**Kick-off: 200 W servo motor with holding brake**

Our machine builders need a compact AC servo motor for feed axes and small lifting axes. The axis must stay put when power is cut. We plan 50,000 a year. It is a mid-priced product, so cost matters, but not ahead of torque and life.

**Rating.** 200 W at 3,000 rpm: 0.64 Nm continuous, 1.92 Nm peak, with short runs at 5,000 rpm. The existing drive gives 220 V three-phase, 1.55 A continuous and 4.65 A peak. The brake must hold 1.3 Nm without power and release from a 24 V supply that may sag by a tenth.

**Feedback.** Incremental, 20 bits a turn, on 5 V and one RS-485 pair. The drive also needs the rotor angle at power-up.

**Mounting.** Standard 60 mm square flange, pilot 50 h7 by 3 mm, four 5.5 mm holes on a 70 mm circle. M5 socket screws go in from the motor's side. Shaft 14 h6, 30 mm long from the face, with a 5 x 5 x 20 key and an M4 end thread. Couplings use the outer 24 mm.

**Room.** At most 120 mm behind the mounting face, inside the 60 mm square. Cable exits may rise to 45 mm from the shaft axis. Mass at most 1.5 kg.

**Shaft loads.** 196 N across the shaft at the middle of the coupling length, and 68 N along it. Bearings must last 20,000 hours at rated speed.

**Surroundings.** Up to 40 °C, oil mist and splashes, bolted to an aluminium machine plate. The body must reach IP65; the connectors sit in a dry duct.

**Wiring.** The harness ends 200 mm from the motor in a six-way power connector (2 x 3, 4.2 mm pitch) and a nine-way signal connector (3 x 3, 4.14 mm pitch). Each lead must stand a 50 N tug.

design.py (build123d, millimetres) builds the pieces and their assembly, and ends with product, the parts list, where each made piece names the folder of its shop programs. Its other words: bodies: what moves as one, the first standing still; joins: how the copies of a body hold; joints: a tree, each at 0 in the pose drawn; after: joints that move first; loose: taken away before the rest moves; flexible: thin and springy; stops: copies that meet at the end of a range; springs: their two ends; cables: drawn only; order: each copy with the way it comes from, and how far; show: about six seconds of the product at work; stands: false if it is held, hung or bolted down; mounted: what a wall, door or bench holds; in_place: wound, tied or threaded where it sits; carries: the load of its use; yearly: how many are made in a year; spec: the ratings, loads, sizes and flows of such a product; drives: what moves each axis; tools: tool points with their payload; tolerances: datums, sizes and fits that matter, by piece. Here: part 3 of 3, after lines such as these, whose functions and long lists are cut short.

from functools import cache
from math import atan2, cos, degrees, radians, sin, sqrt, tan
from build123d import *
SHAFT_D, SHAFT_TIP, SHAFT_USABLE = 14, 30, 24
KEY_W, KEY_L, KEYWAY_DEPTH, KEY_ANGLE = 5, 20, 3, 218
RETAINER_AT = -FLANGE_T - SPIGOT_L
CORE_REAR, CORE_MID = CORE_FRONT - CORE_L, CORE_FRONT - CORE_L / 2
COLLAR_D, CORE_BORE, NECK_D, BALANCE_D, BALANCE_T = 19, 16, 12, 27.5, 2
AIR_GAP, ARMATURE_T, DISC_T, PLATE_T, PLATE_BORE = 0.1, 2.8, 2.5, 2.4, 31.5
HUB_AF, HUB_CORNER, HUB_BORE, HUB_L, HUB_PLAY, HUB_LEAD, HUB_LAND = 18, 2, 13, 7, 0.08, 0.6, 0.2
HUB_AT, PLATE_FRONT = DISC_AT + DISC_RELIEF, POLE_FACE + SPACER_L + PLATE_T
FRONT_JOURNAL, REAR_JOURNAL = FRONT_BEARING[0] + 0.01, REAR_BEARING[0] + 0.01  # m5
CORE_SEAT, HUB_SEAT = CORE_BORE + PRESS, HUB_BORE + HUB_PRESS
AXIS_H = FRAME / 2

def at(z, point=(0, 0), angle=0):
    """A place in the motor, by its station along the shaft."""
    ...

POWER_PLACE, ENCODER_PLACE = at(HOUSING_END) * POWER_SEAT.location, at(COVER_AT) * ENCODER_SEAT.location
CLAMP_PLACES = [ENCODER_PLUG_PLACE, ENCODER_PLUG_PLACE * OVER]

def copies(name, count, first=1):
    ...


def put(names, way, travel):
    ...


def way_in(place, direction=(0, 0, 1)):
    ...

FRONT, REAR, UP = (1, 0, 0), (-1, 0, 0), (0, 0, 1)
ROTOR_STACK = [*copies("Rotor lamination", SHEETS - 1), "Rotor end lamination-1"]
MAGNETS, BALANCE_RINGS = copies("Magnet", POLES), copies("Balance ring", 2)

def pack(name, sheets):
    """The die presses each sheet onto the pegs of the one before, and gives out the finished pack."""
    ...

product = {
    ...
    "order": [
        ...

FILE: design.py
        {"group": "brake", "steps": [
            {"put": ["Brake body-1"]}, put("Brake dowel-1", REAR, 10),
            {"group": "brake winding", "steps": [{"put": ["Brake bobbin-1"]}, {"put": ["Brake coil-1"], "in_place": "wound"}]},
            put("@brake winding", FRONT, 15), put(copies("Brake spring", 6), FRONT, 15), put(copies("Brake spacer", 3), FRONT, 10),
            put("Armature-1", FRONT, 10), put("Friction disc-1", FRONT, 10), put("Brake plate-1", FRONT, 10), put(copies("Plate screw", 3), FRONT, 15)]},
        {"group": "rotor", "steps": [
            {"put": ["Shaft-1"]}, put(BALANCE_RINGS[0], REAR, 80), pack("rotor pack", ROTOR_STACK), put("@rotor pack", REAR, 80),
            put(MAGNETS, REAR, 80), put(BALANCE_RINGS[1], REAR, 80), {"put": ["Rotor band-1"], "in_place": "wound"},
            # The hub is pressed on dry. The press passes it only if it slides at 0.6 to 3 kN just short of its shoulder
            put("Brake hub-1", REAR, 45),
            # The brake goes on with 24 V on its coil, so that the disc floats, and is eased round until the square enters.
            # The shaft's collar stands on a tube anvil, and a sleeve presses the rear bearing to its shoulder by the inner ring
            put("@brake", REAR, 45), put(["Rear bearing inner-1", "Rear bearing outer-1"], REAR, 20)]},
        # The outer ring slides into the shield. The brake is let go again while pilot and dowel centre it and its screws are tightened
        {"group": "braked shield", "steps": [
            {"put": ["Rear shield-1"]}, put("O-ring-2", FRONT, 10), put("O-ring-3", REAR, 10), put("Wave washer-1", FRONT, 20),
            put("@rotor", FRONT, 25), put(copies("Brake screw", 3), REAR, 20)]},
        # The shaft stands between centres, and the housing runs on a slide in line with them, against the magnets' side pull.
        # A tube through the seal's seat backs the front inner ring, and the ram bears on the shaft's tail, which stands out of the shield
        put("@braked shield", REAR, 115), put("Circlip-1", FRONT, 40), put(copies("Tie screw", 4), REAR, 95),
        # The hub is tightened bare; then the disc is centred on it and bonded. Feedback zero and the remaining error are stored in the controller
        put("Encoder hub-1", REAR, 15), put("Hub screw-1", REAR, 15), put("Code disc-1", REAR, 10), put("Angle magnet-1", REAR, 10),
        put("Encoder shim-1", REAR, 15), put("Encoder body-1", REAR, 15),
        {"group": "reader", "steps": [{"put": ["Encoder board-1"]}, put("Board socket-1", REAR, 5)]},
        put("@reader", REAR, 10), put(copies("Encoder screw", 2), REAR, 25),
        {"group": "wired cover", "steps": [
            {"put": ["Encoder cover-1"]},
            *[put(names, way_in(ENCODER_PLACE), 20) for names in ("Encoder grommet seal-1", "Encoder ferrule-1", "Encoder outlet-1", copies("Outlet screw", 2, 3))]]},
        put("Board plug-1", UP, 25), put("@wired cover", REAR, 25), put(copies("Cover screw", 4), REAR, 35),
        put("Earth lug-1", UP, 10), put("Earth washer-1", UP, 10), put("Earth screw-1", UP, 15),
        put("Power grommet seal-1", UP, 15), put("Cord saddle-1", UP, 15), put("Power outlet-1", UP, 15), put(copies("Outlet screw", 2), UP, 20),
        put("Oil seal-1", FRONT, 35), put("Key-1", way_in(at(0, angle=KEY_ANGLE), (1, 0, 0)), 10), put("Shaft cap-1", FRONT, 30),
        put("Power plug-1", UP, 20),
        {"group": "clamped plug", "steps": [
            {"put": ["Plug clamp-2"]}, *[put(name, way_in(CLAMP_PLACES[side]), 20) for name, side in (
                ("Encoder plug-1", 0), ("Plug clamp-1", 0), ("Clamp nut-1", 0), ("Clamp nut-2", 1), ("Clamp screw-1", 0), ("Clamp screw-2", 1))]]},
        put("@clamped plug", UP, 20),
    ],
    "show": [{"move": {"cap": 40}, "seconds": 0.8}, {"move": {"brake": AIR_GAP}, "seconds": 0.3},
             {"move": {"shaft": 90}, "seconds": 0.5}, {"move": {"shaft": 180}, "seconds": 0.5}, {"move": {"shaft": 1080}, "seconds": 1.8, "steady": True},
             {"move": {"shaft": 720}, "seconds": 1.2}, {"move": {"brake": 0}, "seconds": 0.3}, {"move": {"cap": 0}, "seconds": 0.8}],
    "tolerances": {"Shaft": {"datums": [[CORE_SEAT / 2, 0, CORE_MID], [(FRONT_JOURNAL + COLLAR_D) / 4, 0, RETAINER_AT], [SHAFT_D / 2 - KEYWAY_DEPTH, 0, SHAFT_TIP - KEY_L / 2]],
                             "features": [{"at": [HUB_SEAT / 2, 0, HUB_AT + HUB_L / 2], "size": "js5", "ra": 0.4}]},
                   "Brake hub": {"features": [{"at": [HUB_BORE / 2, 0, HUB_L / 2], "size": "H6", "ra": 0.8}]}},
    "stands": False,
    "mounted": ["Front flange-1"],
    "carries": [{"on": ["Shaft-1"], "newtons": 196}],
    "spec": {"grams": 1500, "volts": 220, "watts": 200, "ip": 65, "mates": [["Front flange-1", "PCD 70"], ["Shaft-1", "M4"]],
             "loads": [{"on": "Shaft-1", "newtons": 196, "way": [0, 0, -1], "at": [SHAFT_TIP - SHAFT_USABLE / 2, 0, AXIS_H]},
                       {"on": "Shaft-1", "newtons": 68, "way": REAR, "at": [SHAFT_TIP, 0, AXIS_H]}, {"joint": "shaft", "newton_metres": 1.92}]},
}
